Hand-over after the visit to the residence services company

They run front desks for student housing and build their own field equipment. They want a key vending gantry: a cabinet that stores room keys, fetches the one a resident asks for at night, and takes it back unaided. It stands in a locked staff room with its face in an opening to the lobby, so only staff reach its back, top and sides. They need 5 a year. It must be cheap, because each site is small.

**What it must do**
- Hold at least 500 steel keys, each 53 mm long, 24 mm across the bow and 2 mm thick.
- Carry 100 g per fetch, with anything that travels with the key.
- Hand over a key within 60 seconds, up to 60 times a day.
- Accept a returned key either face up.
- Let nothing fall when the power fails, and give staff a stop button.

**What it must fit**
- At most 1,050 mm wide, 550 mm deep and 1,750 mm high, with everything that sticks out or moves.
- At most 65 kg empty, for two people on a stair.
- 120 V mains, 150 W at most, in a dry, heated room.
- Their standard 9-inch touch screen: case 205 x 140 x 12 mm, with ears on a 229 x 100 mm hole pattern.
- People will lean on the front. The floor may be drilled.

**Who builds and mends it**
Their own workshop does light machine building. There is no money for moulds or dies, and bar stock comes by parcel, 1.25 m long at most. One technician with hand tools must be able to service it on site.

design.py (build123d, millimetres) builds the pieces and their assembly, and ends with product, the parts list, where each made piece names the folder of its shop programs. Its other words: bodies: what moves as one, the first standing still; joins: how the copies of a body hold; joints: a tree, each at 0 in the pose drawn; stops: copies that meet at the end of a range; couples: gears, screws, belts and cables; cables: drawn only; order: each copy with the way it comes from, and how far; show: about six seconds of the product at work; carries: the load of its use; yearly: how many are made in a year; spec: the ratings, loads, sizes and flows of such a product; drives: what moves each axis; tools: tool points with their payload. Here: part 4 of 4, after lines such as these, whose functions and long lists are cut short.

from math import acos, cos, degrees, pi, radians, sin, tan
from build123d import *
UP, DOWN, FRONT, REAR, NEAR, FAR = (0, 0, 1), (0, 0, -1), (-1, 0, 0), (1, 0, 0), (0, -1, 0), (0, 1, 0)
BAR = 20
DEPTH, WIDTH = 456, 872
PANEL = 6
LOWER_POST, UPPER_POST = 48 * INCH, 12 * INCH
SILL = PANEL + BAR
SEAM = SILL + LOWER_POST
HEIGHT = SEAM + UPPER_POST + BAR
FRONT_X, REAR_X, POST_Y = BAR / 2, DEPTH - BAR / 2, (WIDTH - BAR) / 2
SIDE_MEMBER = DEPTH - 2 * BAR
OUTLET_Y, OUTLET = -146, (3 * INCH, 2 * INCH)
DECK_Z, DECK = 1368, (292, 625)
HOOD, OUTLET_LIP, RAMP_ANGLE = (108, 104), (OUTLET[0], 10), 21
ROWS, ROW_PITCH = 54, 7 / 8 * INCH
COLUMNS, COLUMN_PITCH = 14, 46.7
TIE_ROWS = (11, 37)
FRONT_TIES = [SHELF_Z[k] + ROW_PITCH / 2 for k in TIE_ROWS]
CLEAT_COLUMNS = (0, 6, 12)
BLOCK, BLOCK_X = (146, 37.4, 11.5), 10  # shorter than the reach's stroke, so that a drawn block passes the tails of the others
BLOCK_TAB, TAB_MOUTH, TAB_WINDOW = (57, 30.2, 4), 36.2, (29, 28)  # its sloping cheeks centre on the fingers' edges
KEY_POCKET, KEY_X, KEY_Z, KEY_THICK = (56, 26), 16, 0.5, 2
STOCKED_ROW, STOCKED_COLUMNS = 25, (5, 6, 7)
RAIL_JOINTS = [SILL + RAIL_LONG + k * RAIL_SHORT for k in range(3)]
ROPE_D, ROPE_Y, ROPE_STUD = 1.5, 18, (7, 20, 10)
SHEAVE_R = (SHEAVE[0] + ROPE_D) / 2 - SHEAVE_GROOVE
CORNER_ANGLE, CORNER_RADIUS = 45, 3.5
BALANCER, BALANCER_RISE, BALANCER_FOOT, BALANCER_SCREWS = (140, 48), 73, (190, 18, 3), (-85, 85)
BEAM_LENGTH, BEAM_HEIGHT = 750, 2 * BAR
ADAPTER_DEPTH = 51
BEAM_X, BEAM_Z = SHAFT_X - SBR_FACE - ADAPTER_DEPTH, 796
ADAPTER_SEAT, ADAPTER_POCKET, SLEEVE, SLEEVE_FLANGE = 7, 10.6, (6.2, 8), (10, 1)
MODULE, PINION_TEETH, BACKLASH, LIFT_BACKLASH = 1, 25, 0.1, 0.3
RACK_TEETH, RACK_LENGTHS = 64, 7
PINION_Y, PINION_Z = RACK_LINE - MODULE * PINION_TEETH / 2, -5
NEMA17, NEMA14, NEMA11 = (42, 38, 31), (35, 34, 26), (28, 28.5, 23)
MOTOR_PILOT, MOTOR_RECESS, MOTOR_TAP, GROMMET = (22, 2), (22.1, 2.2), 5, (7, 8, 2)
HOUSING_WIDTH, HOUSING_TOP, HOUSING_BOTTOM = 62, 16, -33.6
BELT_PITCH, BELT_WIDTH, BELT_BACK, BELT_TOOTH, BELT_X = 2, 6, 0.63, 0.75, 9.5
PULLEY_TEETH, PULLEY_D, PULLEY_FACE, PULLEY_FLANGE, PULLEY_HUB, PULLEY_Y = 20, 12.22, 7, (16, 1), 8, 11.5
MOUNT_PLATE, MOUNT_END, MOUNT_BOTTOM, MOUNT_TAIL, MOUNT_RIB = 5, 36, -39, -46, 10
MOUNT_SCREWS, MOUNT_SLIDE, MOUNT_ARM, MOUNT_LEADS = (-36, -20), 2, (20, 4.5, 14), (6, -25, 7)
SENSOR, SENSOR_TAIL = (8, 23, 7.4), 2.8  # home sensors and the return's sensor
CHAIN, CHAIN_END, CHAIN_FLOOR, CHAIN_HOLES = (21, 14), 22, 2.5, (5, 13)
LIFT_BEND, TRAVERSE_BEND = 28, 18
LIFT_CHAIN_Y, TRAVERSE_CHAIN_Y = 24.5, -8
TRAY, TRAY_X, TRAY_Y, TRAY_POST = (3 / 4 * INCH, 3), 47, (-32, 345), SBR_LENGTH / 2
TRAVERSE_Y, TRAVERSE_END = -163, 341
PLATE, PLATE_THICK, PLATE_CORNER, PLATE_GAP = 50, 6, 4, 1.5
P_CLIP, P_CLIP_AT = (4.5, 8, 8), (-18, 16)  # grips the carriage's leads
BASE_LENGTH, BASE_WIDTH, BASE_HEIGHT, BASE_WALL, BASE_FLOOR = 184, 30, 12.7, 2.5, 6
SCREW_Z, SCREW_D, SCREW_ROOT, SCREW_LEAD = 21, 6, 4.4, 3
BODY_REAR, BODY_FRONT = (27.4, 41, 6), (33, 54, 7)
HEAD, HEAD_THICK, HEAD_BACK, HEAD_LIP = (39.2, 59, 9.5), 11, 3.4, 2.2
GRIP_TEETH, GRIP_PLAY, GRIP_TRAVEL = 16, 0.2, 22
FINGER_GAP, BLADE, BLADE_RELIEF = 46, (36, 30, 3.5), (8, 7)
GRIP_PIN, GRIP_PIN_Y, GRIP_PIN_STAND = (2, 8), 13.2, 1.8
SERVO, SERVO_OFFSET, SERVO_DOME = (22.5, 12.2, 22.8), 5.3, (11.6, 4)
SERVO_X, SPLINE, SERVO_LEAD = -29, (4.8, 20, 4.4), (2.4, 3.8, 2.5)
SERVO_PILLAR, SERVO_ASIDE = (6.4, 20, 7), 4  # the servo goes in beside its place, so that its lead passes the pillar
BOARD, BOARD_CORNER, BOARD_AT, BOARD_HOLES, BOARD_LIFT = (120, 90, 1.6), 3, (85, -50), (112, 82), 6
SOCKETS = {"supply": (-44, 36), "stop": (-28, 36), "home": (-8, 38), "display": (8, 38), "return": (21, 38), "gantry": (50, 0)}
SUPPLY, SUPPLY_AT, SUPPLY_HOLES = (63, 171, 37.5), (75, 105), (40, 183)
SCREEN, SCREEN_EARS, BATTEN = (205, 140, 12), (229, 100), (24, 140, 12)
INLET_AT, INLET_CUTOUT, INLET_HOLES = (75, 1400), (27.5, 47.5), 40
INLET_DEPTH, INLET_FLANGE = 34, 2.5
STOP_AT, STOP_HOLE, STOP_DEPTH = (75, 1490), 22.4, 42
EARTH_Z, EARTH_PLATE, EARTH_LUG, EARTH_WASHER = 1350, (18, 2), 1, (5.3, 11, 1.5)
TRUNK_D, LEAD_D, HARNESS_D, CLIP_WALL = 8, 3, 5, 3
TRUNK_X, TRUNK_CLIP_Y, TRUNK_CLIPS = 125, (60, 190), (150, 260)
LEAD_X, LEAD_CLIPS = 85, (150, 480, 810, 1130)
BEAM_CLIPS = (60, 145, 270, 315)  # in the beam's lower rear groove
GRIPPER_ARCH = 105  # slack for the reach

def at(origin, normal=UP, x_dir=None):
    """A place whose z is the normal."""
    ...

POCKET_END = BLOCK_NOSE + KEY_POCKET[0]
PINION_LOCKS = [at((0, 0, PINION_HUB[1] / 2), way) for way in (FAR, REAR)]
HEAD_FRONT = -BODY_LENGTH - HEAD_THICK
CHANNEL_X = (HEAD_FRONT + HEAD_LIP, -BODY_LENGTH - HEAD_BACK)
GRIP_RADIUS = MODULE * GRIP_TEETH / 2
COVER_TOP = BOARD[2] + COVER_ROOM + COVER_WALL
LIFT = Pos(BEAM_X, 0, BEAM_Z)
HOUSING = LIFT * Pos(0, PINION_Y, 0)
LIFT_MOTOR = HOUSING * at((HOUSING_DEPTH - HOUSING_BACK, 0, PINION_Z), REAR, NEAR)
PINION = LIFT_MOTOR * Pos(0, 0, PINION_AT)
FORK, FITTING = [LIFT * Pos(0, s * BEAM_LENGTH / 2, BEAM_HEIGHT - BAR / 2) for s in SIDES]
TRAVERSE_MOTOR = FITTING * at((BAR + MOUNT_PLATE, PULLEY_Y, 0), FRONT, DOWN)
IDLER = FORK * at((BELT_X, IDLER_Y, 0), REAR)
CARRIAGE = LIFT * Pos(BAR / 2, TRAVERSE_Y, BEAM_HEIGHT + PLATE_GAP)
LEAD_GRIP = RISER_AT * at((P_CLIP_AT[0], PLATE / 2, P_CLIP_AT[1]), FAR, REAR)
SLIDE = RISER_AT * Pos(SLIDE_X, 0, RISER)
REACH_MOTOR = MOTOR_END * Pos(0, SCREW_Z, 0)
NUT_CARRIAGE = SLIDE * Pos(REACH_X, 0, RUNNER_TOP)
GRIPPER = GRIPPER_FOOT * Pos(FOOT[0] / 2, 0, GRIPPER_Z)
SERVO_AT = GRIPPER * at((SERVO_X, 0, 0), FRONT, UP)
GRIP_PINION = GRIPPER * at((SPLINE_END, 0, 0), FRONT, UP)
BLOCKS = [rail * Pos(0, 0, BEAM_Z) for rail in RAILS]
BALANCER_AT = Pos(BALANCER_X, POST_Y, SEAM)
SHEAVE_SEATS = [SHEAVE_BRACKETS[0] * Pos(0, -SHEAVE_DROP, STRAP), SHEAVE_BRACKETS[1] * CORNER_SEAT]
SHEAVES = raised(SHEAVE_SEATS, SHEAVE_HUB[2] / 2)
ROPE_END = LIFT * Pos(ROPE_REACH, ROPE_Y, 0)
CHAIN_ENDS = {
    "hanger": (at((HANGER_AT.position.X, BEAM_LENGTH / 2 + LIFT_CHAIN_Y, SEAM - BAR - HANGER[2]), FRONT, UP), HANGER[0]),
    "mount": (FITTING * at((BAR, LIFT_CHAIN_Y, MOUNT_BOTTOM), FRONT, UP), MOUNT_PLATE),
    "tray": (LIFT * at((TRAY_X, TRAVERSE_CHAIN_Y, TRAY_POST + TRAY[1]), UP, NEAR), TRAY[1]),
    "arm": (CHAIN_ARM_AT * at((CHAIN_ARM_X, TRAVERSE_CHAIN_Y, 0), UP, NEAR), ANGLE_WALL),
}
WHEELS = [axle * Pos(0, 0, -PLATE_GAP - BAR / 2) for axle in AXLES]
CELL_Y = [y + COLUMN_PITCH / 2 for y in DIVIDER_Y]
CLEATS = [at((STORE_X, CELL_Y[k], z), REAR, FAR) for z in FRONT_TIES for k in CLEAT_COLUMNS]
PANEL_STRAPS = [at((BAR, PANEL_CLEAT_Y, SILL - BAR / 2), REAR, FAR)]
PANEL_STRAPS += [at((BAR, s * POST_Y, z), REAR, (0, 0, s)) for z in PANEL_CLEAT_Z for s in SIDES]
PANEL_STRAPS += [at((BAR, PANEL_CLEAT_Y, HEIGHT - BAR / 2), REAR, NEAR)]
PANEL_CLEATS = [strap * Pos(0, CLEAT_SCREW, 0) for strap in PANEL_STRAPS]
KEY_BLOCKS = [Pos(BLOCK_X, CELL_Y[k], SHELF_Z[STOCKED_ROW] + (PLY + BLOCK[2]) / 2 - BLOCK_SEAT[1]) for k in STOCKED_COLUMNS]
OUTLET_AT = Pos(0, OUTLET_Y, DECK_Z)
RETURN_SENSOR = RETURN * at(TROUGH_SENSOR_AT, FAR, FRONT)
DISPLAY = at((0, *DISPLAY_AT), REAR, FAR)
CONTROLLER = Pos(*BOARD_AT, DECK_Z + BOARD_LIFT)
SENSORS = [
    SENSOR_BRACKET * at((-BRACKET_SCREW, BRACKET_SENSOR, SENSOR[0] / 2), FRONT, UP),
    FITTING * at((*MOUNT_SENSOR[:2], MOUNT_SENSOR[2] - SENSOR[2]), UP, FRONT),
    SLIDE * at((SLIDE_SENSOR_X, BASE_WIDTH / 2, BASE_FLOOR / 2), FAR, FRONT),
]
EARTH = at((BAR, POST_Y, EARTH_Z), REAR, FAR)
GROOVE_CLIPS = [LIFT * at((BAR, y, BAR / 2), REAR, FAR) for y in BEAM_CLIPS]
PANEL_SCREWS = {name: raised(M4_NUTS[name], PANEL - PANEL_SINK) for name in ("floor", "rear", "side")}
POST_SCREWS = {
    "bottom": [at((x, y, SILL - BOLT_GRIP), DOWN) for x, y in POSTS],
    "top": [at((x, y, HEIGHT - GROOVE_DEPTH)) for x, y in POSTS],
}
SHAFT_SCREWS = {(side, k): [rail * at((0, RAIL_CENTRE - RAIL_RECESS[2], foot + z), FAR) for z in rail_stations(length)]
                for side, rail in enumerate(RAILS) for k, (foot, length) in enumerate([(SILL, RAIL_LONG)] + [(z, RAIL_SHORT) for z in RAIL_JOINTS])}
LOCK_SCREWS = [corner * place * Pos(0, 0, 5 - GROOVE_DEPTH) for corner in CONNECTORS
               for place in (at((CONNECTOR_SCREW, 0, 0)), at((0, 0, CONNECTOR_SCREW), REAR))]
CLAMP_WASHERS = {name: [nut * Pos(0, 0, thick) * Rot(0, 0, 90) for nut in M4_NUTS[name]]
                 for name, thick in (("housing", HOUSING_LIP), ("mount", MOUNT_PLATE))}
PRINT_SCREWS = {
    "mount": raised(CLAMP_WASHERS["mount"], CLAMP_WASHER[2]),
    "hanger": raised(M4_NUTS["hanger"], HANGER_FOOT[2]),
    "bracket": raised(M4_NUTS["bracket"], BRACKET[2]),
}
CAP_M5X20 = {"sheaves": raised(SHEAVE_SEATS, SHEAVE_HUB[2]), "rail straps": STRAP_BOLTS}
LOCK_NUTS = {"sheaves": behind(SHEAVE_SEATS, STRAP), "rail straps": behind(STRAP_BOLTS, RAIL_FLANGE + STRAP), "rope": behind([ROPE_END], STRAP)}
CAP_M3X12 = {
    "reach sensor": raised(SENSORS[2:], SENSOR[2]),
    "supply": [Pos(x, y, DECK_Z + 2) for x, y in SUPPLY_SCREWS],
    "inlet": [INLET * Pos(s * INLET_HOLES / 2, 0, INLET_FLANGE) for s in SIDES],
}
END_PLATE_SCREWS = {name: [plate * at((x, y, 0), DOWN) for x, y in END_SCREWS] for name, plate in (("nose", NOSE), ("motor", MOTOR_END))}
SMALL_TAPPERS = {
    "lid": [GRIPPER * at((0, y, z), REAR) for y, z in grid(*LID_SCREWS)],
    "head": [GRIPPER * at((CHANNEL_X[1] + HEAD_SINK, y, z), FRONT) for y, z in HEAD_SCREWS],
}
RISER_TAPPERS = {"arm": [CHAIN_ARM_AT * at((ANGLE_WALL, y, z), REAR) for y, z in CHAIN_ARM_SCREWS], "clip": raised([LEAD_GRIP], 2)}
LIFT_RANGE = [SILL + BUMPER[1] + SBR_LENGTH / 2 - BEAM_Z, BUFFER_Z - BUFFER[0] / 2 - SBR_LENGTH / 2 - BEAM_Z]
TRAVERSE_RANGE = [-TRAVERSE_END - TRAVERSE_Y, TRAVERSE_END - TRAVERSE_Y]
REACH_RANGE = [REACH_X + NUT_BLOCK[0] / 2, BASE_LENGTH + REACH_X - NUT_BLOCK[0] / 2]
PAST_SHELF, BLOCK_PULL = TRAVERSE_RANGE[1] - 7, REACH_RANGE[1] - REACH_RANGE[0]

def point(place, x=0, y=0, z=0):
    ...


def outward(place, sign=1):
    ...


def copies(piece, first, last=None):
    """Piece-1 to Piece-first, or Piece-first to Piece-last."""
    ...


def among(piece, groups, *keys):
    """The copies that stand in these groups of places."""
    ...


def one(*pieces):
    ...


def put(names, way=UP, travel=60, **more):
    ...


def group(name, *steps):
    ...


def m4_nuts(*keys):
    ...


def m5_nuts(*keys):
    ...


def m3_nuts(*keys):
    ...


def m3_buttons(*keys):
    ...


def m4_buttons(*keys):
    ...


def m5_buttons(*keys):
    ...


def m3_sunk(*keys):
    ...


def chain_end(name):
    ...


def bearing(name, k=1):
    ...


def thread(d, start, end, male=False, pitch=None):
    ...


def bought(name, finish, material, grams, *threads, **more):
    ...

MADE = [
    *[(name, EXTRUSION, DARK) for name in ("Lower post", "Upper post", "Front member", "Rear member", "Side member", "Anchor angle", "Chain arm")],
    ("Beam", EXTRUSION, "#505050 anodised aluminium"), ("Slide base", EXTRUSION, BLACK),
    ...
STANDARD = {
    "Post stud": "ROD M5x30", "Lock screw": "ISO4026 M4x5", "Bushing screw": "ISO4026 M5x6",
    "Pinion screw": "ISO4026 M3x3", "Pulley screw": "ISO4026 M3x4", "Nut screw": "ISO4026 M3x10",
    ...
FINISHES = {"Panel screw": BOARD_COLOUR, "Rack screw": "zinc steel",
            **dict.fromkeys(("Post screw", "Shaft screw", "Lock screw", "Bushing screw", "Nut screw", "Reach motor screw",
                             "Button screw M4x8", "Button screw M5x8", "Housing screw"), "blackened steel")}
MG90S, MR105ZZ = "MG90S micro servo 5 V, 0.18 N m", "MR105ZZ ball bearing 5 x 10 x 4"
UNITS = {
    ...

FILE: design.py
    **dict.fromkeys(("Wheel nut", "Lock nut M5"), bought("DIN 985 lock nut M5", "zinc steel", "steel", 1.4, thread(5, (0, 0, 0), (0, 0, 5)))),
    "Wheel spacer": bought("aluminium spacer 5 x 10 x 6", "aluminium", "aluminium", 1),
    "Eccentric spacer": bought("eccentric spacer 6 mm, 8 across flats", "stainless steel", "stainless steel", 2),
    "Wheel shim": bought("precision shim washer 5 x 8 x 1", "brass", "brass", 0.3),
    "Wheel bearing inner": bought(MR105ZZ, "steel", "steel", 0.5),
    "Wheel bearing outer": bought(MR105ZZ, "steel", "steel", 0.8),
    "Home sensor": bought("flat inductive proximity sensor 8 x 23, 2.5 mm range, 24 V, NPN normally closed", "black plastic", "PBT-GF30", 4),
    "Return sensor": bought("flat diffuse photoelectric sensor 8 x 23, 10 mm range, 24 V, NPN", "black plastic", "PBT-GF30", 4),
    "Return label": bought("printed adhesive label 60 x 25, tab end first", "white plastic", "PETG", 1),
    "Chain end": bought("end bracket with tie comb for 10 x 15 energy chain", "black plastic", "PA6-GF30", 2),
    "Tray post": bought("hexagon spacer M3 x 25", "blackened steel", "steel", 4, thread(3, (0, 0, 0), (0, 0, TRAY_POST))),
    "P-clip": bought("nylon P-clip 4.5 mm", "black plastic", "PA6", 0.3),
    "Board spacer": bought("nylon spacer 3.2 x 6 x 6", "white plastic", "PA6", 0.2),
    "Power supply": bought("enclosed power supply 120 V to 24 V 6.3 A 150 W, double insulated, with leads", "dark grey plastic", "PC V0", 740),
    "Display": bought("9 in serial touch display 5 V 3 W", "#2a2a2a plastic", "glass", 420),
    "Mains inlet": bought("IEC C14 inlet with switch, 2 A fuse and insulating boot", "black plastic", "PA6 V0", 35),
    "Stop button": bought("22 mm emergency stop button, normally closed, 24 V 10 A", "red plastic",
                          "PA6 V0", 45, thread(22, (0, 0, 0), (0, 0, -14), True, 1.5)),
    "Stop button nut": bought("ring nut M22 x 1.5", "black plastic", "PA6", 2, thread(22, (0, 0, 0), (0, 0, 5), False, 1.5)),
    "Earth plate": bought("toothed earthing plate 18 x 18 x 2 for 20 series bars", "stainless steel", "stainless steel", 5),
    "Earth lug": bought("ring terminal M5", "tin", "copper", 1),
    "Earth washer": bought("DIN 6796 conical spring washer M5", "zinc steel", "spring steel", 0.7),
    "Cable clip": bought("self-adhesive cable clip 8 mm", "black plastic", "PA6", 2),
    "Lead clip": bought("self-adhesive cable clip 3 mm", "black plastic", "PA6", 1),
    "Groove clip": bought("V-slot snap-in cable cover, 20 long", "black plastic", "PP", 0.2, flexible=True),
    "Room key": bought("door key", "steel", "steel", 9, prop=True),
}
PIECES = {name: {"folder": name.lower().replace(" ", "_"), "material": material, "finish": finish} for name, material, finish in MADE}
PIECES |= {name: {"bought": size, **({"finish": FINISHES[name]} if name in FINISHES else {})} for name, size in STANDARD.items()} | UNITS

BODIES = {
    "frame": [],
    "beam": [
        *one("Beam", "Lift housing", "Lift motor", "End fitting", "Fitting screw", "Tension yoke", "Tension knob", "Motor mount", "Traverse motor",
             "Idler fork", "Fork screw", "Idler hub", "Idler screw", "Belt", "Rope plate", "Rope stud", "Chain tray"),
        *[c for piece in ("Rail block", "Ball bushing", "Bushing screw", "Beam adapter", "Tray post") for c in copies(piece, 2)],
        *[c for piece in ("Short sleeve", "Long sleeve", "Upper block screw", "Lower block screw") for c in copies(piece, 4)],
        *copies("Adapter screw", 6), *copies("Housing screw", 3), *copies("Clamp washer", 5), *copies("Groove clip", len(GROOVE_CLIPS)),
        *among("Washer screw", PRINT_SCREWS, "mount"), *among("Lock nut M5", LOCK_NUTS, "rope"), *m3_sunk("lift motor", "traverse motor", "posts"),
        *m3_buttons("mount", "tray", "yoke", "posts"), *m3_nuts("mount", "tray", "knob", "idler"), *m4_buttons("rope"),
        *m4_nuts("adapters", "housing", "rope", "mount"), *m5_nuts("fitting"), chain_end("mount"), chain_end("tray"), "Sensor screw-2", "Home sensor-2"],
    "lift pinion": [*one("Lift rotor", "Lift pinion"), *copies("Pinion screw", 2)],
    **{f"sheave {k}": [f"Sheave-{k}"] for k in (1, 2)},
    "carriage": [
        *one("Carriage plate", "Belt clamp", "Riser", "Chain arm", "P-clip", "Slide base", "Nose plate", "Motor plate",
             "Guide rail", "Reach motor", "Bearing 683 outer"),
        *[c for piece in ("Wheel spacer", "Eccentric spacer", "Clamp screw") for c in copies(piece, 2)],
        *[c for piece in ("Wheel axle", "Wheel nut", "Riser screw", "Base screw", "End plate screw", "Reach motor screw") for c in copies(piece, 4)],
        *copies("Wheel shim", 8), *copies("Wheel bearing inner", 8), *copies("Cap screw M3x8", 3), *copies("Short tapping screw", 3),
        *m3_sunk("roof"), *m3_buttons("arm"), *m3_nuts("arm"), chain_end("arm"), *among("Cap screw M3x12", CAP_M3X12, "reach sensor"), "Home sensor-3"],
    "traverse rotor": one("Traverse rotor", "Drive pulley", "Pulley screw"),
    "idler": one("Idler"),
    **{f"wheel {k}": [f"V wheel-{k}", *copies("Wheel bearing outer", 2 * k - 1, 2 * k)] for k in range(1, 5)},
    "lead screw": one("Lead screw", "Bearing 683 inner"),
    "gripper": [
        *one("Guide runner", "Nut carriage", "Lead nut", "Nut screw", "Gripper foot", "Gripper body", "Gripper lid", "Gripper head", "Servo"),
        *copies("Foot screw", 4), *copies("Finger pin", 2), *copies("Small tapping screw", 6), *copies("Servo screw", 2), *copies("Lug screw", 2)],
    "servo pinion": one("Servo output", "Servo horn", "Gripper pinion", "Horn screw"),
    "lower finger": ["Finger-1"],
    "upper finger": ["Finger-2"],
    "key block": one("Key block", "Key magnet", "Room key"),
}

SHELF_PARTS = [*one("Shelf ledger", "Outlet lip"), *copies("Shelf gusset", 2), *copies("Outlet side", 2)]

JOINS = [
    # Every crossing of a shelf and a divider is glued; those at the rim are listed
    *[[shelf, f"Divider-{k}", "glue"] for shelf in copies("Storage shelf", ROWS) for k in (1, COLUMNS)],
    *[[divider, f"Storage shelf-{k}", "glue"] for divider in copies("Divider", 2, COLUMNS - 1) for k in (1, ROWS)],
    *[[f"Wall cleat-{len(CLEAT_COLUMNS) * i + j + 1}", f"Storage shelf-{row + k}", "glue"]
      for i, row in enumerate(TIE_ROWS) for j in range(len(CLEAT_COLUMNS)) for k in (1, 2)],
    *[[piece, "Front panel-1", "glue"] for piece in (*one("Upper shelf", "Outlet roof", "Front board", "Return label"), *SHELF_PARTS,
                                                     *copies("Panel packing", len(FRONT_TIES)),
                                                     *copies("Display batten", 2), *copies("Panel cleat", len(PANEL_CLEATS)))],
    *[[piece, "Upper shelf-1", "glue"] for piece in ("Outlet back-1", *SHELF_PARTS, *copies("Cable clip", 2))],
    *[[piece, side, "glue"] for piece in one("Outlet back", "Outlet roof", "Outlet ramp") for side in copies("Outlet side", 2)],
    *[join for k in range(1, len(KEY_BLOCKS) + 1) for join in (
        [f"Key magnet-{k}", f"Key block-{k}", "glue"], [f"Room key-{k}", f"Key magnet-{k}", "magnet"], [f"Room key-{k}", f"Key block-{k}", "snap"])],
    *[[block, f"Storage shelf-{STOCKED_ROW + 1}", "rests"] for block in copies("Key block", 2, len(KEY_BLOCKS))],
    # Retaining compound holds the screw's nose bearing
    ["Bearing 683 outer-1", "Nose plate-1", "glue"],
    *[[f"Shaft dowel-{k}", shaft, "press"] for k in range(1, 7)
      for shaft in (f"Short shaft-{k}", f"Short shaft-{k - 1}" if k % 3 != 1 else f"Long shaft-{k // 3 + 1}")],
    *[[bumper, "Rear member-1", "glue"] for bumper in copies("Bottom bumper", 2)],
    *[[clip, "Side member-4", "glue"] for clip in copies("Cable clip", 3, 4)],
    *[[clip, "Side panel-1", "glue"] for clip in copies("Lead clip", len(LEAD_CLIPS))],
    *[[clip, "Beam-1", "snap"] for clip in copies("Groove clip", len(GROOVE_CLIPS))],
    *[[pin, "Gripper head-1", "glue"] for pin in copies("Finger pin", 2)],
    *[[f"Wheel bearing outer-{k}", f"V wheel-{(k + 1) // 2}", "press"] for k in range(1, 9)],
]

BLOCK_GRIP, BLOCK_TILT = BLOCK[0] - 12, 0.8
JOINTS = [
    # The slide passes the upper shelf only at the far end of the beam, where the traverse's home sensor sees the carriage
    {"name": "lift", "type": "slide", "on": "frame", "moves": "beam", "at": point(BLOCKS[0]),
     "axis": UP, "range": LIFT_RANGE, "after": {"traverse": PAST_SHELF}},
    {"name": "lift pinion", "type": "hinge", "on": "beam", "moves": "lift pinion", "at": point(LIFT_MOTOR), "axis": REAR},
    *[{"name": f"sheave {k + 1}", "type": "hinge", "on": "frame", "moves": f"sheave {k + 1}", "at": point(sheave), "axis": outward(sheave)}
      for k, sheave in enumerate(SHEAVES)],
    {"name": "traverse", "type": "slide", "on": "beam", "moves": "carriage",
     "at": point(CARRIAGE, z=-PLATE_GAP - BAR / 2), "axis": FAR, "range": TRAVERSE_RANGE},
    {"name": "traverse rotor", "type": "hinge", "on": "beam", "moves": "traverse rotor", "at": point(TRAVERSE_MOTOR), "axis": REAR},
    {"name": "idler", "type": "hinge", "on": "beam", "moves": "idler", "at": point(IDLER), "axis": REAR},
    *[{"name": f"wheel {k + 1}", "type": "hinge", "on": "carriage", "moves": f"wheel {k + 1}", "at": point(wheel), "axis": UP}
      for k, wheel in enumerate(WHEELS)],
    {"name": "reach", "type": "slide", "on": "carriage", "moves": "gripper", "at": point(NUT_CARRIAGE), "axis": FRONT, "range": REACH_RANGE},
    {"name": "lead screw", "type": "hinge", "on": "carriage", "moves": "lead screw", "at": point(REACH_MOTOR), "axis": FRONT},
    {"name": "grip", "type": "slide", "on": "gripper", "moves": "lower finger",
     "at": point(GRIPPER, CHANNEL_X[0], -GRIP_PIN_Y), "axis": UP, "range": [0, GRIP_TRAVEL]},
    {"name": "servo", "type": "hinge", "on": "gripper", "moves": "servo pinion", "at": point(GRIP_PINION), "axis": FRONT},
    {"name": "upper finger", "type": "slide", "on": "gripper", "moves": "upper finger",
     "at": point(GRIPPER, CHANNEL_X[0], GRIP_PIN_Y), "axis": DOWN, "range": [0, GRIP_TRAVEL]},
    {"name": "key block", "type": "turn-slide", "on": "frame", "moves": "key block", "at": point(KEY_BLOCKS[0], BLOCK_GRIP), "axis": REAR, "about": FAR,
     "range": {"slide": [0, BLOCK_PULL], "turn": [0, BLOCK_TILT]}, "after": {"key block.turn": BLOCK_TILT}, "loose": True},
]
COUPLES = [
    {"follows": "lift pinion", "drive": "lift", "ratio": -degrees(2 / (MODULE * PINION_TEETH)), "between": ["Lift pinion-1", "Rack-4"]},
    {"follows": "traverse rotor", "drive": "traverse", "ratio": -360 / (PULLEY_TEETH * BELT_PITCH),
     "between": one("Drive pulley", "Belt clamp"), "belt": "Belt-1"},
    {"follows": "idler", "drive": "traverse rotor", "between": one("Idler", "Drive pulley"), "belt": "Belt-1"},
    *[{"follows": f"wheel {k}", "drive": "traverse", "between": [f"V wheel-{k}", "Beam-1"], "friction": True} for k in range(1, 5)],
    {"follows": "lead screw", "drive": "reach", "ratio": -360 / SCREW_LEAD, "between": ["Lead screw-1", "Lead nut-1"]},
    {"follows": "servo", "drive": "grip", "ratio": degrees(1 / GRIP_RADIUS), "between": ["Gripper pinion-1", "Finger-1"]},
    {"follows": "upper finger", "drive": "servo", "ratio": radians(GRIP_RADIUS), "between": ["Finger-2", "Gripper pinion-1"]},
]
STOPS = [
    {"joint": "lift", "at": LIFT_RANGE[0], "between": ["Rail block-1", "Bottom bumper-1"]},
    {"joint": "lift", "at": LIFT_RANGE[1], "between": ["Rail block-1", "Top buffer-1"]},
    *[{"joint": "traverse", "at": end, "between": one("Belt clamp", piece)} for end, piece in zip(TRAVERSE_RANGE, ("Idler fork", "End fitting"))],
    {"joint": "reach", "at": REACH_RANGE[0], "between": ["Nut carriage-1", "Motor plate-1"]},
    {"joint": "reach", "at": REACH_RANGE[1], "between": ["Nut carriage-1", "Nose plate-1"]},
    *[{"joint": joint, "at": end, "between": [f"Finger-{k + 1}", f"Finger pin-{k + 1}"]}
      for k, joint in enumerate(("grip", "upper finger")) for end in (0, GRIP_TRAVEL)],
]


def rail_steps(side):
    """Each length is bolted up on the bench; the lengths are pressed together end to end."""
    steps = []
    for k in range(len(RAIL_JOINTS) + 1):
        size, number = ("Short", 3 * side + k) if k else ("Long", side + 1)
        steps += [group(f"rail {side + 1} length {k + 1}", put(f"{size} support-{number}"), put(f"{size} shaft-{number}", FRONT),
                        put(among("Shaft screw", SHAFT_SCREWS, (side, k)), REAR, 40))]
        steps += [put(f"Shaft dowel-{number}", UP, 40)] if k else []
        steps += [put(f"@rail {side + 1} length {k + 1}", UP, 40)]
    return [group(f"rail {side + 1}", *steps), put(f"@rail {side + 1}", FRONT, 40)]


def wheel_steps(k):
    return [group(f"wheel {k}", put(f"V wheel-{k}"), put(bearing("Wheel bearing", 2 * k - 1), UP, 15),
                  put(f"Wheel shim-{k + 4}", DOWN, 15), put(bearing("Wheel bearing", 2 * k), DOWN, 15))]


def lock_screws(corners):
    """Both set screws of these corner connectors, each from its own side."""
    return [put(f"Lock screw-{2 * k + j + 1}", outward(LOCK_SCREWS[2 * k + j]), 12) for k in corners for j in (0, 1)]


def side_member_steps(k, nuts=()):
    return [group(f"side member {k}", put(f"Side member-{k}"), *[put(nuts, REAR, SIDE_MEMBER)] * bool(nuts),
                  put(f"Corner connector-{2 * k - 1}", FRONT, 40), put(f"Corner connector-{2 * k}", REAR, 40)),
            put(f"@side member {k}", UP, LOWER_POST + 40 if k < 3 else 70)]


def chain_end_steps(name):
    end = CHAIN_ENDS[name][0]
    return [put(chain_end(name), outward(end), 20), put(m3_buttons(name), outward(end), 20), put(m3_nuts(name), outward(end, -1), 8)]


def sheave_steps(k, bracket):
    seat = SHEAVE_SEATS[k - 1]
    return [group(f"sheave {k}", put(bracket), put([f"Sheave-{k}", f"Sheave hub-{k}"], outward(seat), 15),
                  put(f"Cap screw M5x20-{k}", outward(seat), 25), put(f"Lock nut M5-{k}", outward(seat, -1), 10)), put(f"@sheave {k}", FRONT, 30)]


def key_steps(k):
    """The blade goes under the tongue with the bow raised."""
    tip = point(KEY_BLOCKS[k - 1], POCKET_END - 2, 0, KEY_Z)
    return [group(f"key {k}", put(f"Key block-{k}"), put(f"Key magnet-{k}", UP, 15),
                  {"put": [f"Room key-{k}"], "turn": {"at": tip, "axis": FAR, "angle": 2.7}, "path": [[-60, 0, 3]]}),
            {"put": [f"@key {k}"], "path": [[0, 0, 3], [100, 0, 0]]}]


THROUGH_CRADLE = [[ADAPTER_SEAT + SLEEVE_FLANGE[1] + 6.5 - ADAPTER_DEPTH, 0, 0], [0, 0, 30]]
ORDER = [
    # Frame, with the slot nuts in its grooves
    put(one("Front member", "Rear member")),
    put(m4_nuts("floor", "bottom strap", "bracket") + m5_nuts("front anchors"), FAR, WIDTH),
    put(copies("Lower post", 5)),
    put(among("Post screw", POST_SCREWS, "bottom"), DOWN, 40),
    *side_member_steps(1), *side_member_steps(2, m5_nuts("side anchor")), *lock_screws(range(4)),
    put(copies("Anchor angle", 2) + one("Panel strap"), REAR, 30), put(m5_buttons("front anchors") + m4_buttons("bottom strap"), REAR, 30),
    put("Anchor angle-3", NEAR, 30), put(m5_buttons("side anchor"), NEAR, 30),
    put("Floor-1", DOWN, 30),
    put(among("Panel screw", PANEL_SCREWS, "floor"), DOWN, 20),
    put(m5_nuts("front ties") + m4_nuts("lower straps"), UP, LOWER_POST),
    *side_member_steps(3), *side_member_steps(4, m5_nuts("balancer") + m4_nuts("hanger")), *lock_screws(range(4, 8)),
    put(copies("Post stud", 5), UP, 40),
    # Each upper post is screwed onto its stud, with a shim of up to 0.2 that brings the grooves in line
    put(copies("Upper post", 5), UP, 40),
    put(m4_nuts("upper straps", "side", "rack") + m5_nuts("rear ties", "earth"), UP, HEIGHT),
    put(copies("Front member", 3, 4) + copies("Rear member", 3, 4), REAR, 40),
    put(m4_nuts("cleats", "rear") + m5_nuts("rails"), NEAR, WIDTH),
    put(copies("Tie screw", 10), REAR, 30),
    put(copies("Panel strap", 2, len(PANEL_STRAPS) - 1), REAR, 20), put(m4_buttons("lower straps", "upper straps"), REAR, 20),
    # Rails and rack
    *rail_steps(0), *rail_steps(1),
    put(copies("Rail screw", 8), FRONT, 40),
    # A spare length, meshed across each gap, sets the pitch, and a straight edge on their backs the line
    *[put(rack, FRONT, 30) for rack in copies("Rack", RACK_LENGTHS)],
    put(copies("Rack screw", 2 * RACK_LENGTHS), FRONT, 20),
    put(copies("Bottom bumper", 2), UP, 10),
    group("lift sensor", put("Sensor bracket-1"), put("Home sensor-1", FAR, 20), put("Sensor screw-1", FAR, 25)),
    put("@lift sensor", FRONT, 20),
    put(among("Washer screw", PRINT_SCREWS, "bracket"), FRONT, 60),
    *[step for k in (1, 2) for step in (
        group(f"block {k}", put([f"Rail block-{k}", f"Ball bushing-{k}"]), put(f"Bushing screw-{k}", NEAR, 15), put(f"Beam adapter-{k}", FRONT, 20),
              *[{"put": copies(piece, 2 * k - 1, 2 * k), "path": THROUGH_CRADLE} for piece in ("Short sleeve", "Upper block screw")],
              *[put(copies(piece, 2 * k - 1, 2 * k), FRONT, 50) for piece in ("Long sleeve", "Lower block screw")]),
        put(f"@block {k}", UP, HEIGHT - BEAM_Z))],
    # Lift drive; the pinion's hub comes down the slot in the housing's back
    group("lift motor", put(one("Lift motor", "Lift rotor")), put("Lift pinion-1", REAR, 30),
          *[put(f"Pinion screw-{k + 1}", outward(PINION * lock), 20) for k, lock in enumerate(PINION_LOCKS)]),
    group("lift drive", put("Lift housing-1"), {"put": ["@lift motor"], "path": [[-MOTOR_PILOT[1] - 0.15, 0, 0], [0, 0, 60]]},
          put(m3_sunk("lift motor"), REAR, 30)),
    # Reach slide and gripper
    group("nut carriage", put("Nut carriage-1"), put("Lead nut-1", REAR, 25), put("Nut screw-1", FAR, 20)),
    group("nose", put("Nose plate-1"), put(bearing("Bearing 683"), REAR, 10)),
    group("gripper head", put("Gripper head-1"), put("Finger-1", DOWN, 45), put("Finger-2", UP, 45), put(copies("Finger pin", 2), REAR, 15)),
    group("slide", put("Slide base-1"), put(one("Guide rail", "Guide runner"), UP, 20), put(copies("Cap screw M3x8", 3), UP, 20),
          put("@nut carriage", UP, 20), put("Gripper foot-1", UP, 20), put(copies("Foot screw", 4), UP, 50),
          put("Motor plate-1", REAR, 20), put(among("End plate screw", END_PLATE_SCREWS, "motor"), REAR, 20),
          # The screw is turned as it goes through its nut
          put(one("Reach motor", "Lead screw"), REAR, BASE_LENGTH + 20), put(copies("Reach motor screw", 4), REAR, 40),
          put("@nose", FRONT, 20), put(among("End plate screw", END_PLATE_SCREWS, "nose"), FRONT, 20),
          put("Home sensor-3", FAR, 20), put(among("Cap screw M3x12", CAP_M3X12, "reach sensor"), FAR, 20),
          put("Gripper body-1", UP, 30), put(copies("Lug screw", 2), FRONT, 30),
          {"put": one("Servo", "Servo output"), "path": [[-3, 0, 0], [0, SERVO_ASIDE, 0], [-40, 0, 0]]}, put(copies("Servo screw", 2), FRONT, 30),
          put("Servo horn-1", FRONT, 15), put("Gripper pinion-1", FRONT, 15), put("Horn screw-1", FRONT, 15),
          put("@gripper head", FRONT, 40), put(among("Small tapping screw", SMALL_TAPPERS, "head"), FRONT, 60),
          put("Gripper lid-1", REAR, 15), put(among("Small tapping screw", SMALL_TAPPERS, "lid"), REAR, 15)),
    group("arm", put("Riser-1"), put("P-clip-1", FAR, 15), put(among("Short tapping screw", RISER_TAPPERS, "clip"), FAR, 20),
          put("Chain arm-1", REAR, 20), put(among("Short tapping screw", RISER_TAPPERS, "arm"), REAR, 30), *chain_end_steps("arm"),
          put("@slide", UP, 20), put(copies("Base screw", 4) + m3_sunk("roof"), DOWN, 40)),
    # Carriage
    *[step for k in range(1, 5) for step in wheel_steps(k)],
    group("carriage", put("Carriage plate-1"), put("Belt clamp-1", DOWN, 15), put(copies("Clamp screw", 2) + copies("Wheel axle", 4), UP, 35),
          put(copies("Wheel spacer", 2) + copies("Eccentric spacer", 2), DOWN, 30), put(copies("Wheel shim", 4), DOWN, 25),
          *[put(f"@wheel {k}", DOWN, 25) for k in range(1, 5)], put(copies("Wheel nut", 4), DOWN, 15),
          put("@arm", UP, 30), put(copies("Riser screw", 4), DOWN, 40)),
    # Beam and traverse drive
    group("traverse drive", put("Motor mount-1"), put(m3_nuts("knob"), NEAR, 10), *chain_end_steps("mount"),
          put("Home sensor-2", UP, 30), put("Sensor screw-2", UP, 45),
          put(one("Traverse motor", "Traverse rotor"), REAR, 30), put(m3_sunk("traverse motor"), FRONT, 30),
          put("Drive pulley-1", FRONT, 30), put("Pulley screw-1", NEAR, 20)),
    group("fitting", put("End fitting-1"), put("Tension yoke-1", REAR, 30), put(m3_buttons("yoke"), FRONT, 20)),
    group("tray", put("Rope plate-1"), put(copies("Tray post", 2) + one("Rope stud"), UP, 20),
          put(m3_buttons("posts") + among("Lock nut M5", LOCK_NUTS, "rope"), DOWN, 20),
          put("Chain tray-1", UP, 20), put(m3_sunk("posts"), UP, 20), *chain_end_steps("tray")),
    group("beam", put("Beam-1"), put(m4_nuts("adapters", "housing", "rope", "mount"), FAR, BEAM_LENGTH),
          put("Idler fork-1", NEAR, 20), put("Fork screw-1", NEAR, 40),
          # The belt goes through the beam's hollow, the empty fork and the top groove. The groove shuts the clamp's slot, so one end
          # is pushed in before the carriage rolls on, and the other while ten of the clamp's teeth still stand out of the beam
          {"put": ["Belt-1"], "in_place": "threaded"},
          put("@carriage", FAR, BEAM_LENGTH), put(m5_nuts("fitting"), FAR, 20),
          # The slack loop is slipped over the idler, and then over the pulley
          put(one("Idler", "Idler hub"), NEAR, 30), put("Idler screw-1", FRONT, 30), put(m3_nuts("idler"), REAR, 10),
          put("@traverse drive", FAR, 60), put("@fitting", FRONT, 40), put("Fitting screw-1", FRONT, 20), put("Tension knob-1", FAR, 20),
          # The knob tensions the belt to 25 N; the mount's screws then lock it
          put(among("Clamp washer", CLAMP_WASHERS, "mount"), DOWN, 20), put(among("Washer screw", PRINT_SCREWS, "mount"), DOWN, 30),
          *[put(f"Groove clip-{k + 1}", outward(clip), 8) for k, clip in enumerate(GROOVE_CLIPS)],
          put("@tray", REAR, 70), put(m4_buttons("rope"), DOWN, 20)),
    put("@beam", UP, 50),
    put(copies("Adapter screw", 6), FRONT, 20),
    # The housing slides along the beam to set the mesh
    {"put": ["@lift drive"], "path": [[0, -6, 0], [0, 0, -50]]},
    put(among("Clamp washer", CLAMP_WASHERS, "housing"), DOWN, 40), put(copies("Housing screw", 3), DOWN, 50),
    group("hanger", put("Chain hanger-1"), *chain_end_steps("hanger")),
    put("@hanger", DOWN, 30), put(among("Washer screw", PRINT_SCREWS, "hanger"), DOWN, 60),
    # Storage wall
    group("wall", put(copies("Divider", COLUMNS)), put(copies("Storage shelf", ROWS), REAR, 60), put(copies("Wall cleat", len(CLEATS)), FRONT, 20)),
    put("@wall", UP, HEIGHT),
    put(copies("Cleat screw", len(CLEATS)), REAR, 60),
    *[step for k in range(1, len(KEY_BLOCKS) + 1) for step in key_steps(k)],
    # Top members, rail straps and balancer
    put(["Front member-2", "Rear member-2"], UP, 30),
    put(m4_nuts("top strap") + m5_nuts("rail straps", "sheaves"), FAR, WIDTH),
    put(among("Post screw", POST_SCREWS, "top"), UP, 40),
    put([f"Panel strap-{len(PANEL_STRAPS)}", *copies("Rail strap", 2)], REAR, 20), put(m4_buttons("top strap") + m5_buttons("rail straps"), REAR, 20),
    put(copies("Top buffer", 2) + among("Cap screw M5x20", CAP_M5X20, "rail straps"), FRONT, 40),
    put(copies("Buffer nut", 2) + among("Lock nut M5", LOCK_NUTS, "rail straps"), REAR, 15),
    *sheave_steps(1, "Sheave plate-1"), *sheave_steps(2, "Corner bracket-1"), put(m5_buttons("sheaves"), FRONT, 40),
    # The balancer is set until the unpowered gantry stays where it is put
    put("Balancer-1", UP, 30), put(m5_buttons("balancer"), UP, 30), put(copies("Cable clip", 3, 4), NEAR, 20),
    # Panels and electrics
    *[put(piece, REAR, 15) for piece in one("Earth plate", "Earth lug", "Earth washer", "Earth screw")],
    group("return", put("Return trough-1"), put("Return sensor-1", DOWN, 30), put("Sensor screw-3", FAR, 30)),
    group("front", put("Front panel-1"), put(one("Front board", "Return label"), FRONT, 20),
          put(copies("Panel cleat", len(PANEL_CLEATS)) + copies("Panel packing", len(FRONT_TIES)) + copies("Display batten", 2), REAR, 30),
          put("Display-1", REAR, 20), put(copies("Display screw", 4), REAR, 20),
          put(copies("Shelf gusset", 2) + one("Shelf ledger"), REAR, 20), put("Upper shelf-1", REAR, 20),
          put(copies("Outlet side", 2), UP, 20), *[put(piece, REAR, 140) for piece in one("Outlet lip", "Outlet ramp", "Outlet back", "Outlet roof")],
          put("@return", REAR, 30), put(copies("Trough screw", 2), DOWN, 30),
          put(copies("Board spacer", 4) + copies("Cable clip", 2) + one("Power supply"), UP, 20), put("Controller board-1", UP, 20), put("Board cover-1", UP, 40),
          put(copies("Board screw", 4) + among("Cap screw M3x12", CAP_M3X12, "supply"), UP, 50), put(m3_nuts("shelf"), DOWN, 12)),
    put("@front", FRONT, DECK[0] + 20),
    put(copies("Strap screw", len(PANEL_STRAPS)), REAR, 30),
    put("Rear panel-1", REAR, 20),
    put(among("Panel screw", PANEL_SCREWS, "rear"), REAR, 20),
    group("side", put("Side panel-1"), put(one("Mains inlet", "Stop button"), FAR, 60), put(among("Cap screw M3x12", CAP_M3X12, "inlet"), FAR, 20),
          put(m3_nuts("inlet") + one("Stop button nut"), NEAR, 50), put(copies("Lead clip", len(LEAD_CLIPS)), NEAR, 20)),
    put("@side", FAR, 60),
    put(among("Panel screw", PANEL_SCREWS, "side"), FAR, 20),
]


def via(body, place, spot, way):
    """A point of a cable, given from a place's origin along the product's axes."""
    return [body, [round(u + v, 3) for u, v in zip(place.position, spot)], way]


def fixed(spot, way):
    return via("frame", Pos(), spot, way)


def socket(name, height):
    """A cable comes down through the cover onto its plug."""
    return [via("frame", CONTROLLER, (*SOCKETS[name], z), DOWN) for z in (COVER_TOP, BOARD[2] + height)]


def in_chain(body, name, along, way, rise=1.2):
    """A point in a chain end, a little above the middle of its section."""
    return [body, point(CHAIN_ENDS[name][0], along, 0, CHAIN[1] / 2 + rise), way]


def on_sheave(sheave, *angles):
    """The rope's way round a sheave, by the angle from its top."""
    spots = [sheave * Rot(0, 0, -angle) * at((0, SHEAVE_R, 0), REAR) for angle in angles]
    return [["frame", point(spot), outward(spot, -1)] for spot in spots]


def cable(d, *through, finish="black rubber"):
    return {"d": d, "finish": finish, "through": list(through)}


WALL_Y, SUPPLY_END, SUPPLY_TOP = WIDTH / 2, SUPPLY_AT[1] + SUPPLY[1] / 2, DECK_Z + SUPPLY[2]
INLET_BACK, LEAD_Y, CLIP_RISE = WALL_Y + PANEL - INLET_DEPTH, WALL_Y - CLIP_WALL - LEAD_D / 2, CLIP_WALL + TRUNK_D / 2
NOZZLE = BALANCER_AT * Pos(0, 0, BALANCER_RISE) * Rot(0, CORNER_ANGLE, 0) * Pos(0, 0, BALANCER[0] / 2 + 8)
GROOVE_X, HARNESS_X, CLIP_SPOT = BAR - 3.5, TRAY_X - 9, (P_CLIP[2], P_CLIP[0] / 2 + 1)
LIFT_LOOP = BEAM_Z + LIFT_RANGE[0] / 2 + BEAM_HEIGHT - BAR / 2 + MOUNT_BOTTOM
TRAVERSE_LOOP = TRAVERSE_CHAIN_Y + (TRAVERSE_END + TRAVERSE_Y) / 2
CHAIN_Y, CHAIN_Z = BEAM_LENGTH / 2 + LIFT_CHAIN_Y, TRAY_POST + TRAY[1] + CHAIN[1] / 2
LOOP_X = BEAM_X + BAR - CHAIN[1] / 2 - LIFT_BEND
BEAM_RUN = [in_chain("beam", "mount", 0, UP), via("beam", FITTING, (GROOVE_X - 3, 11, -17), NEAR),
            *[via("beam", LIFT, (GROOVE_X, y, BAR / 2), NEAR) for y in (BEAM_LENGTH / 2 - 3, BEAM_CLIPS[0] - 12)],
            via("beam", LIFT, (BAR + 4, 31, BAR / 2), (1, -1, 0)), *[via("beam", LIFT, (HARNESS_X, y, HOUSING_TOP + 3), NEAR) for y in (5, -45)]]
CABLES = [
    # Balancer's rope
    cable(ROPE_D, via("beam", ROPE_END, (0, 0, ROPE_STUD[1]), UP), *on_sheave(SHEAVES[0], 90, 45, 0), *on_sheave(SHEAVES[1], 0, -45, -90),
          ["frame", point(NOZZLE), outward(NOZZLE, -1)], finish="steel"),
    # Mains, earth and 24 V; the earth wire is the longest of the inlet's leads
    cable(6, fixed((INLET_AT[0], INLET_BACK, INLET_AT[1]), NEAR), fixed((SUPPLY_AT[0], SUPPLY_END, DECK_Z + SUPPLY[2] / 2), NEAR)),
    cable(2.5, *[fixed((x, INLET_BACK - y, INLET_AT[1] - 14), way) for x, y, way in ((67, 0, NEAR), (62, 110, NEAR), (46, 126, FRONT), (30, 110, FAR), (26, 6, FAR))],
          via("frame", EARTH, (EARTH_PLATE[1] + 1.3, 0, 15), DOWN), finish="green plastic"),
    cable(4, fixed((SUPPLY_AT[0] - 20, SUPPLY_END - SUPPLY[1], SUPPLY_TOP - 6), (0, -1, 1)),
          via("frame", CONTROLLER, (SOCKETS["supply"][0] + 4, SOCKETS["supply"][1] + 14, COVER_TOP + 16), (-0.4, -1, 0)), *socket("supply", 10)),
    # Stop button, display, the return's sensor and the lift's home sensor
    cable(4, fixed((STOP_AT[0], WALL_Y + PANEL - STOP_DEPTH, STOP_AT[1]), NEAR), fixed((STOP_AT[0], SUPPLY_END, SUPPLY_TOP + 2.5), NEAR),
          via("frame", CONTROLLER, (SOCKETS["stop"][0] + 4, SOCKETS["stop"][1] + 18, COVER_TOP + 18), NEAR), *socket("stop", 10)),
    cable(4, via("frame", DISPLAY, (SCREEN[2], -SCREEN[0] / 2 + 12, -10), REAR), *socket("display", 7)),
    cable(LEAD_D, via("frame", RETURN_SENSOR, (0, SENSOR[2] / 2, -SENSOR_TAIL), DOWN), via("frame", RETURN_SENSOR, (0, 19, -18), FAR),
          via("frame", RETURN_SENSOR, (0, 34, -3), UP),
          via("frame", OUTLET_AT, (30, -OUTLET[0] / 2 - PANEL - 6, HOOD[1] + PANEL + 2), FAR),
          via("frame", OUTLET_AT, (70, OUTLET[0] / 2 + PANEL, HOOD[1] + PANEL + 2), (0.4, 1, 0)), *socket("return", 7)),
    cable(LEAD_D, via("frame", SENSORS[0], (0, SENSOR[2] / 2, -SENSOR_TAIL), DOWN), via("frame", SENSORS[0], (0, 16, -13.5), FAR),
          fixed((DEPTH - BAR - 2, WALL_Y - 70, PANEL + 2), FAR), fixed((DEPTH - BAR - 10, WALL_Y - BAR - 3, SILL + 3), (-1, 2, 0)),
          fixed((DEPTH - 2 * BAR - 10, POST_Y, SILL + 1.6), FRONT), fixed((LEAD_X + 25, POST_Y, SILL + 1.6), FRONT),
          *[fixed((LEAD_X, LEAD_Y, z), UP) for z in (SILL + 40, LEAD_CLIPS[0] - 10, LEAD_CLIPS[-1] + 10)],
          *[fixed((LEAD_X, WALL_Y - BAR - 3, z), UP) for z in (SEAM - BAR - 5, SEAM + 30)], fixed((LEAD_X, WALL_Y - 130, DECK_Z + 2), NEAR),
          fixed((LEAD_X, SUPPLY_END + 35, DECK_Z + 4), NEAR), fixed((LEAD_X, SUPPLY_END - 5, SUPPLY_TOP + 2), NEAR),
          via("frame", CONTROLLER, (SOCKETS["home"][0] + 2, SOCKETS["home"][1] + 14, COVER_TOP + 14), NEAR), *socket("home", 7)),
    # Trunk of 20 single fine-stranded ETFE wires, 0.34 mm2 and 1.1 across, with no sheath: in braid up to the hanger, and loose in both chains.
    # Each runs in one piece from the plug; they part on the way and end on their motors' and sensors' plugs
    cable(TRUNK_D, *[[body, spot, UP] for body, spot, _ in reversed(socket("gantry", 10))],
          fixed((TRUNK_X + 6, BOARD_AT[1] + 38, DECK_Z + BOARD_LIFT + COVER_TOP + 38), FAR),
          *[fixed((TRUNK_X, y, DECK_Z + CLIP_RISE), FAR) for y in (TRUNK_CLIP_Y[0] - 6, TRUNK_CLIP_Y[1] + 16)],
          fixed((TRUNK_X - 22, WALL_Y - 68, SEAM - 5), (0, 1, -0.3)),
          *[fixed((x, WALL_Y - BAR - CLIP_RISE, SEAM - BAR / 2), REAR) for x in (TRUNK_CLIPS[0] - 6, TRUNK_CLIPS[1] + 10)],
          in_chain("frame", "hanger", CHAIN_END, DOWN), in_chain("frame", "hanger", 0, DOWN)),
    cable(CHAIN[1], in_chain("frame", "hanger", 0, DOWN, 0), fixed((LOOP_X - LIFT_BEND, CHAIN_Y, LIFT_LOOP), DOWN),
          fixed((LOOP_X, CHAIN_Y, LIFT_LOOP - LIFT_BEND), REAR), fixed((LOOP_X + LIFT_BEND, CHAIN_Y, LIFT_LOOP), UP),
          in_chain("beam", "mount", 0, UP, 0), finish="black plastic"),
    cable(CHAIN[1], in_chain("beam", "tray", 0, FAR, 0),
          *[via("beam", LIFT, (TRAY_X, TRAVERSE_LOOP + y * TRAVERSE_BEND, CHAIN_Z + z * TRAVERSE_BEND), way) for y, z, way in ((0, 0, FAR), (1, 1, UP), (0, 2, NEAR))],
          in_chain("carriage", "arm", 0, NEAR, 0), finish="black plastic"),
    # Beyond the chains the cores lie loose in braid, and bend as single wires. From the lift's chain to the traverse motor and its home sensor
    cable(3, in_chain("beam", "mount", 0, UP), via("beam", FITTING, (BAR / 2 - 2, 16, -18), NEAR),
          via("beam", FITTING, (BAR, MOUNT_LEADS[0] + 1.5, MOUNT_LEADS[1]), REAR), via("beam", FITTING, (2 * BAR, 9, -30), REAR),
          via("beam", TRAVERSE_MOTOR, (0.9 * NEMA14[1], 0, -NEMA14[0] / 2 - GROMMET[2]), UP)),

    cable(2.5, in_chain("beam", "mount", 0, UP), via("beam", FITTING, (BAR / 2 - 3, 13, -19), NEAR),
          via("beam", FITTING, (BAR, MOUNT_LEADS[0] - 1.7, MOUNT_LEADS[1]), REAR), via("beam", FITTING, (2 * BAR + 2, -6, -22), NEAR),
          via("beam", SENSORS[1], (SENSOR[0] / 2, -6, SENSOR[2] / 2), FRONT)),
    # In one braid along the beam's lower rear groove and under the tray, to the traverse's chain and the lift motor
    cable(HARNESS_D, *BEAM_RUN, via("beam", LIFT, (TRAY_X - 4, -56, TRAY_POST + 3), UP), in_chain("beam", "tray", CHAIN_END, FAR), in_chain("beam", "tray", 0, FAR)),
    cable(3, *BEAM_RUN, via("beam", HOUSING, (HARNESS_X - 2, -HOUSING_WIDTH / 2 - 14, PINION_Z + 14), DOWN),
          via("beam", LIFT_MOTOR, (NEMA17[0] / 10 - NEMA17[1], -NEMA17[0] / 2 - GROMMET[2], 0), FAR)),
    # From the traverse's chain to the reach motor, and through the P-clip to its home sensor and, in a springy sleeve, the servo
    cable(2.5, in_chain("carriage", "arm", 0, NEAR), in_chain("carriage", "arm", CHAIN_END, NEAR),
          via("carriage", REACH_MOTOR, (NEMA11[1], -NEMA11[0] - 10, -10), UP), via("carriage", REACH_MOTOR, (NEMA11[1] - 3, -NEMA11[0] / 2, 0), FAR)),
    cable(P_CLIP[0], in_chain("carriage", "arm", 0, NEAR), in_chain("carriage", "arm", CHAIN_END, NEAR),
          via("carriage", SLIDE, (PLATE / 2, -PLATE + 8, 2), FRONT), *[via("carriage", SLIDE, (12, y, 3.5), FAR) for y in (-PLATE / 2 - 5, PLATE / 2 - 2)],
          via("carriage", LEAD_GRIP, (CLIP_SPOT[0] + 22, CLIP_SPOT[1] + 5, -1), DOWN), via("carriage", LEAD_GRIP, (CLIP_SPOT[0] + 11, CLIP_SPOT[1] + 2, -14), FRONT),
          via("carriage", LEAD_GRIP, (*CLIP_SPOT, -P_CLIP[1] / 2), UP), via("carriage", LEAD_GRIP, (*CLIP_SPOT, P_CLIP[1] / 2), UP)),
    cable(2.5, via("carriage", LEAD_GRIP, (*CLIP_SPOT, P_CLIP[1] / 2), UP), via("carriage", SENSORS[2], (SENSOR[0] / 2, SENSOR[2] / 2, 12), FRONT)),
    cable(2.5, via("carriage", LEAD_GRIP, (*CLIP_SPOT, P_CLIP[1] / 2), UP), via("carriage", LEAD_GRIP, (CLIP_SPOT[0], CLIP_SPOT[1] + 4, GRIPPER_ARCH), UP),
          via("gripper", GRIPPER, (-4, BODY_REAR[0] / 2 + 4, 0), NEAR), via("gripper", GRIPPER, (-4, 7, -3), (0, -1, -1)),
          via("gripper", SERVO_AT, (SERVO[0] - 2, 0, SERVO_OFFSET - SERVO[2] / 2 - SERVO_LEAD[0]), FRONT)),
]

# A returned block is first drawn out of the slot by the end of its tab, and then gripped again as deep as in a cell.
FINGERTIP = point(GRIPPER, HEAD_FRONT - BLADE[0] + 10)
CELL = {"lift": KEY_BLOCKS[0].position.Z - FINGERTIP[2], "traverse": CELL_Y[STOCKED_COLUMNS[0]] - TRAVERSE_Y}
GRIPPED, READY = [(FINGER_GAP - gap) / 2 for gap in (BLOCK_TAB[2] + 0.4, 15)]
OUTLET_LIFT = DECK_Z + OUTLET[1] + HEAD[1] / 2 + 6 - FINGERTIP[2]
SHOW = [
    {"move": {"traverse": PAST_SHELF, "reach": REACH_RANGE[0], "grip": GRIPPED}, "seconds": 0.7},
    {"move": {"lift": OUTLET_LIFT}, "seconds": 0.7},
    {"move": {"traverse": OUTLET_Y - TRAVERSE_Y}, "seconds": 0.6},
    {"move": {"reach": REACH_RANGE[1]}, "seconds": 0.4},
    {"move": {"grip": 0}, "seconds": 0.3},
    {"move": {"traverse": PAST_SHELF, "reach": REACH_RANGE[0]}, "seconds": 0.7},
    {"move": {"lift": CELL["lift"], "grip": READY}, "seconds": 0.9},
    {"move": {"traverse": CELL["traverse"]}, "seconds": 0.5},
    {"move": {"reach": REACH_RANGE[1]}, "seconds": 0.5},
    {"move": {"grip": GRIPPED}, "seconds": 0.3},
    {"move": {"key block.turn": BLOCK_TILT}, "seconds": 0.1},
    {"move": {"reach": REACH_RANGE[0], "key block.slide": BLOCK_PULL}, "seconds": 0.7},
]

product = {
    "name": "Key vending machine",
    "yearly": 5,
    "pieces": PIECES,
    "bodies": BODIES,
    "joins": JOINS,
    "joints": JOINTS,
    "couples": COUPLES,
    "stops": STOPS,
    # Lift: 0.38 N m (0.45 peak) on a pinion of radius 12.5; the balancer leaves it only friction and the payload.
    # Traverse: 0.13 N m (0.18) on a pulley of radius 6.37. Reach: 0.03 N m (0.05) x 0.45 on a 3 mm lead.
    # Grip: 0.09 N m (0.18) x 0.9 on radius 8, shared by both fingers.
    "drives": [
        {"joint": "lift", "by": one("Lift motor", "Lift rotor"), "rated": 30, "peak": 36, "speed": 150},
        {"joint": "traverse", "by": one("Traverse motor", "Traverse rotor"), "rated": 20, "peak": 28, "speed": 200},
        {"joint": "reach", "by": one("Reach motor", "Lead screw"), "rated": 28, "peak": 45, "speed": 40},
        {"joint": "grip", "by": one("Servo", "Servo output"), "rated": 10, "peak": 20, "speed": 60},
    ],
    "tools": [{"on": "Gripper head-1", "at": FINGERTIP, "payload_kg": 0.1}],
    # 500 blocks with their keys, on the rows that the gripper reaches
    "carries": [{"on": copies("Storage shelf", 6, ROWS - 1), "newtons": 210}],
    # Rails: mains 120 V from the switched inlet, 2 A fuse, frame earthed; 24 V 6.3 A from the supply, 3 A fuse on the board;
    #   24 V for the drivers through the stop button; 5 V 2 A from a step-down converter; 3.3 V 0.8 A from a linear regulator.
    # Lift motor, 1.5 A: driver A2, trunk, lift chain and beam groove. Traverse motor, 1 A: driver A3, trunk and lift chain.
    # Reach motor, 0.67 A: driver A4, trunk and both chains.
    # Servo, 5 V 0.7 A, from a second converter behind the stop button: output GP11, trunk, both chains and gripper loop.
    #   ADC0 reads its current on a shunt; the fingers close until it draws 0.25 A, and stay there.
    # Home sensors, 24 V 15 mA: lift GP7, its own lead; traverse GP8, trunk and lift chain; reach GP9, trunk and both chains.
    #   The lift passes the upper shelf only while the traverse's sensor answers. Return sensor, 24 V 15 mA: GP10, its own lead.
    # Display, 5 V 0.6 A: UART0, its own lead. Stop button, 24 V 2.5 A: terminal J2, its own lead.
    # The drivers are on only during a fetch, which keeps the motors cool in their printed housings, and each fetch starts from the home sensors.
    # Without power the balancer holds the lift, and its lock catches it if the spring breaks; there is no brake or fan.
    "cables": CABLES,
    "order": ORDER,
    "show": SHOW,
    "spec": {"grams": 61000, "volts": 120, "watts": 150},
}
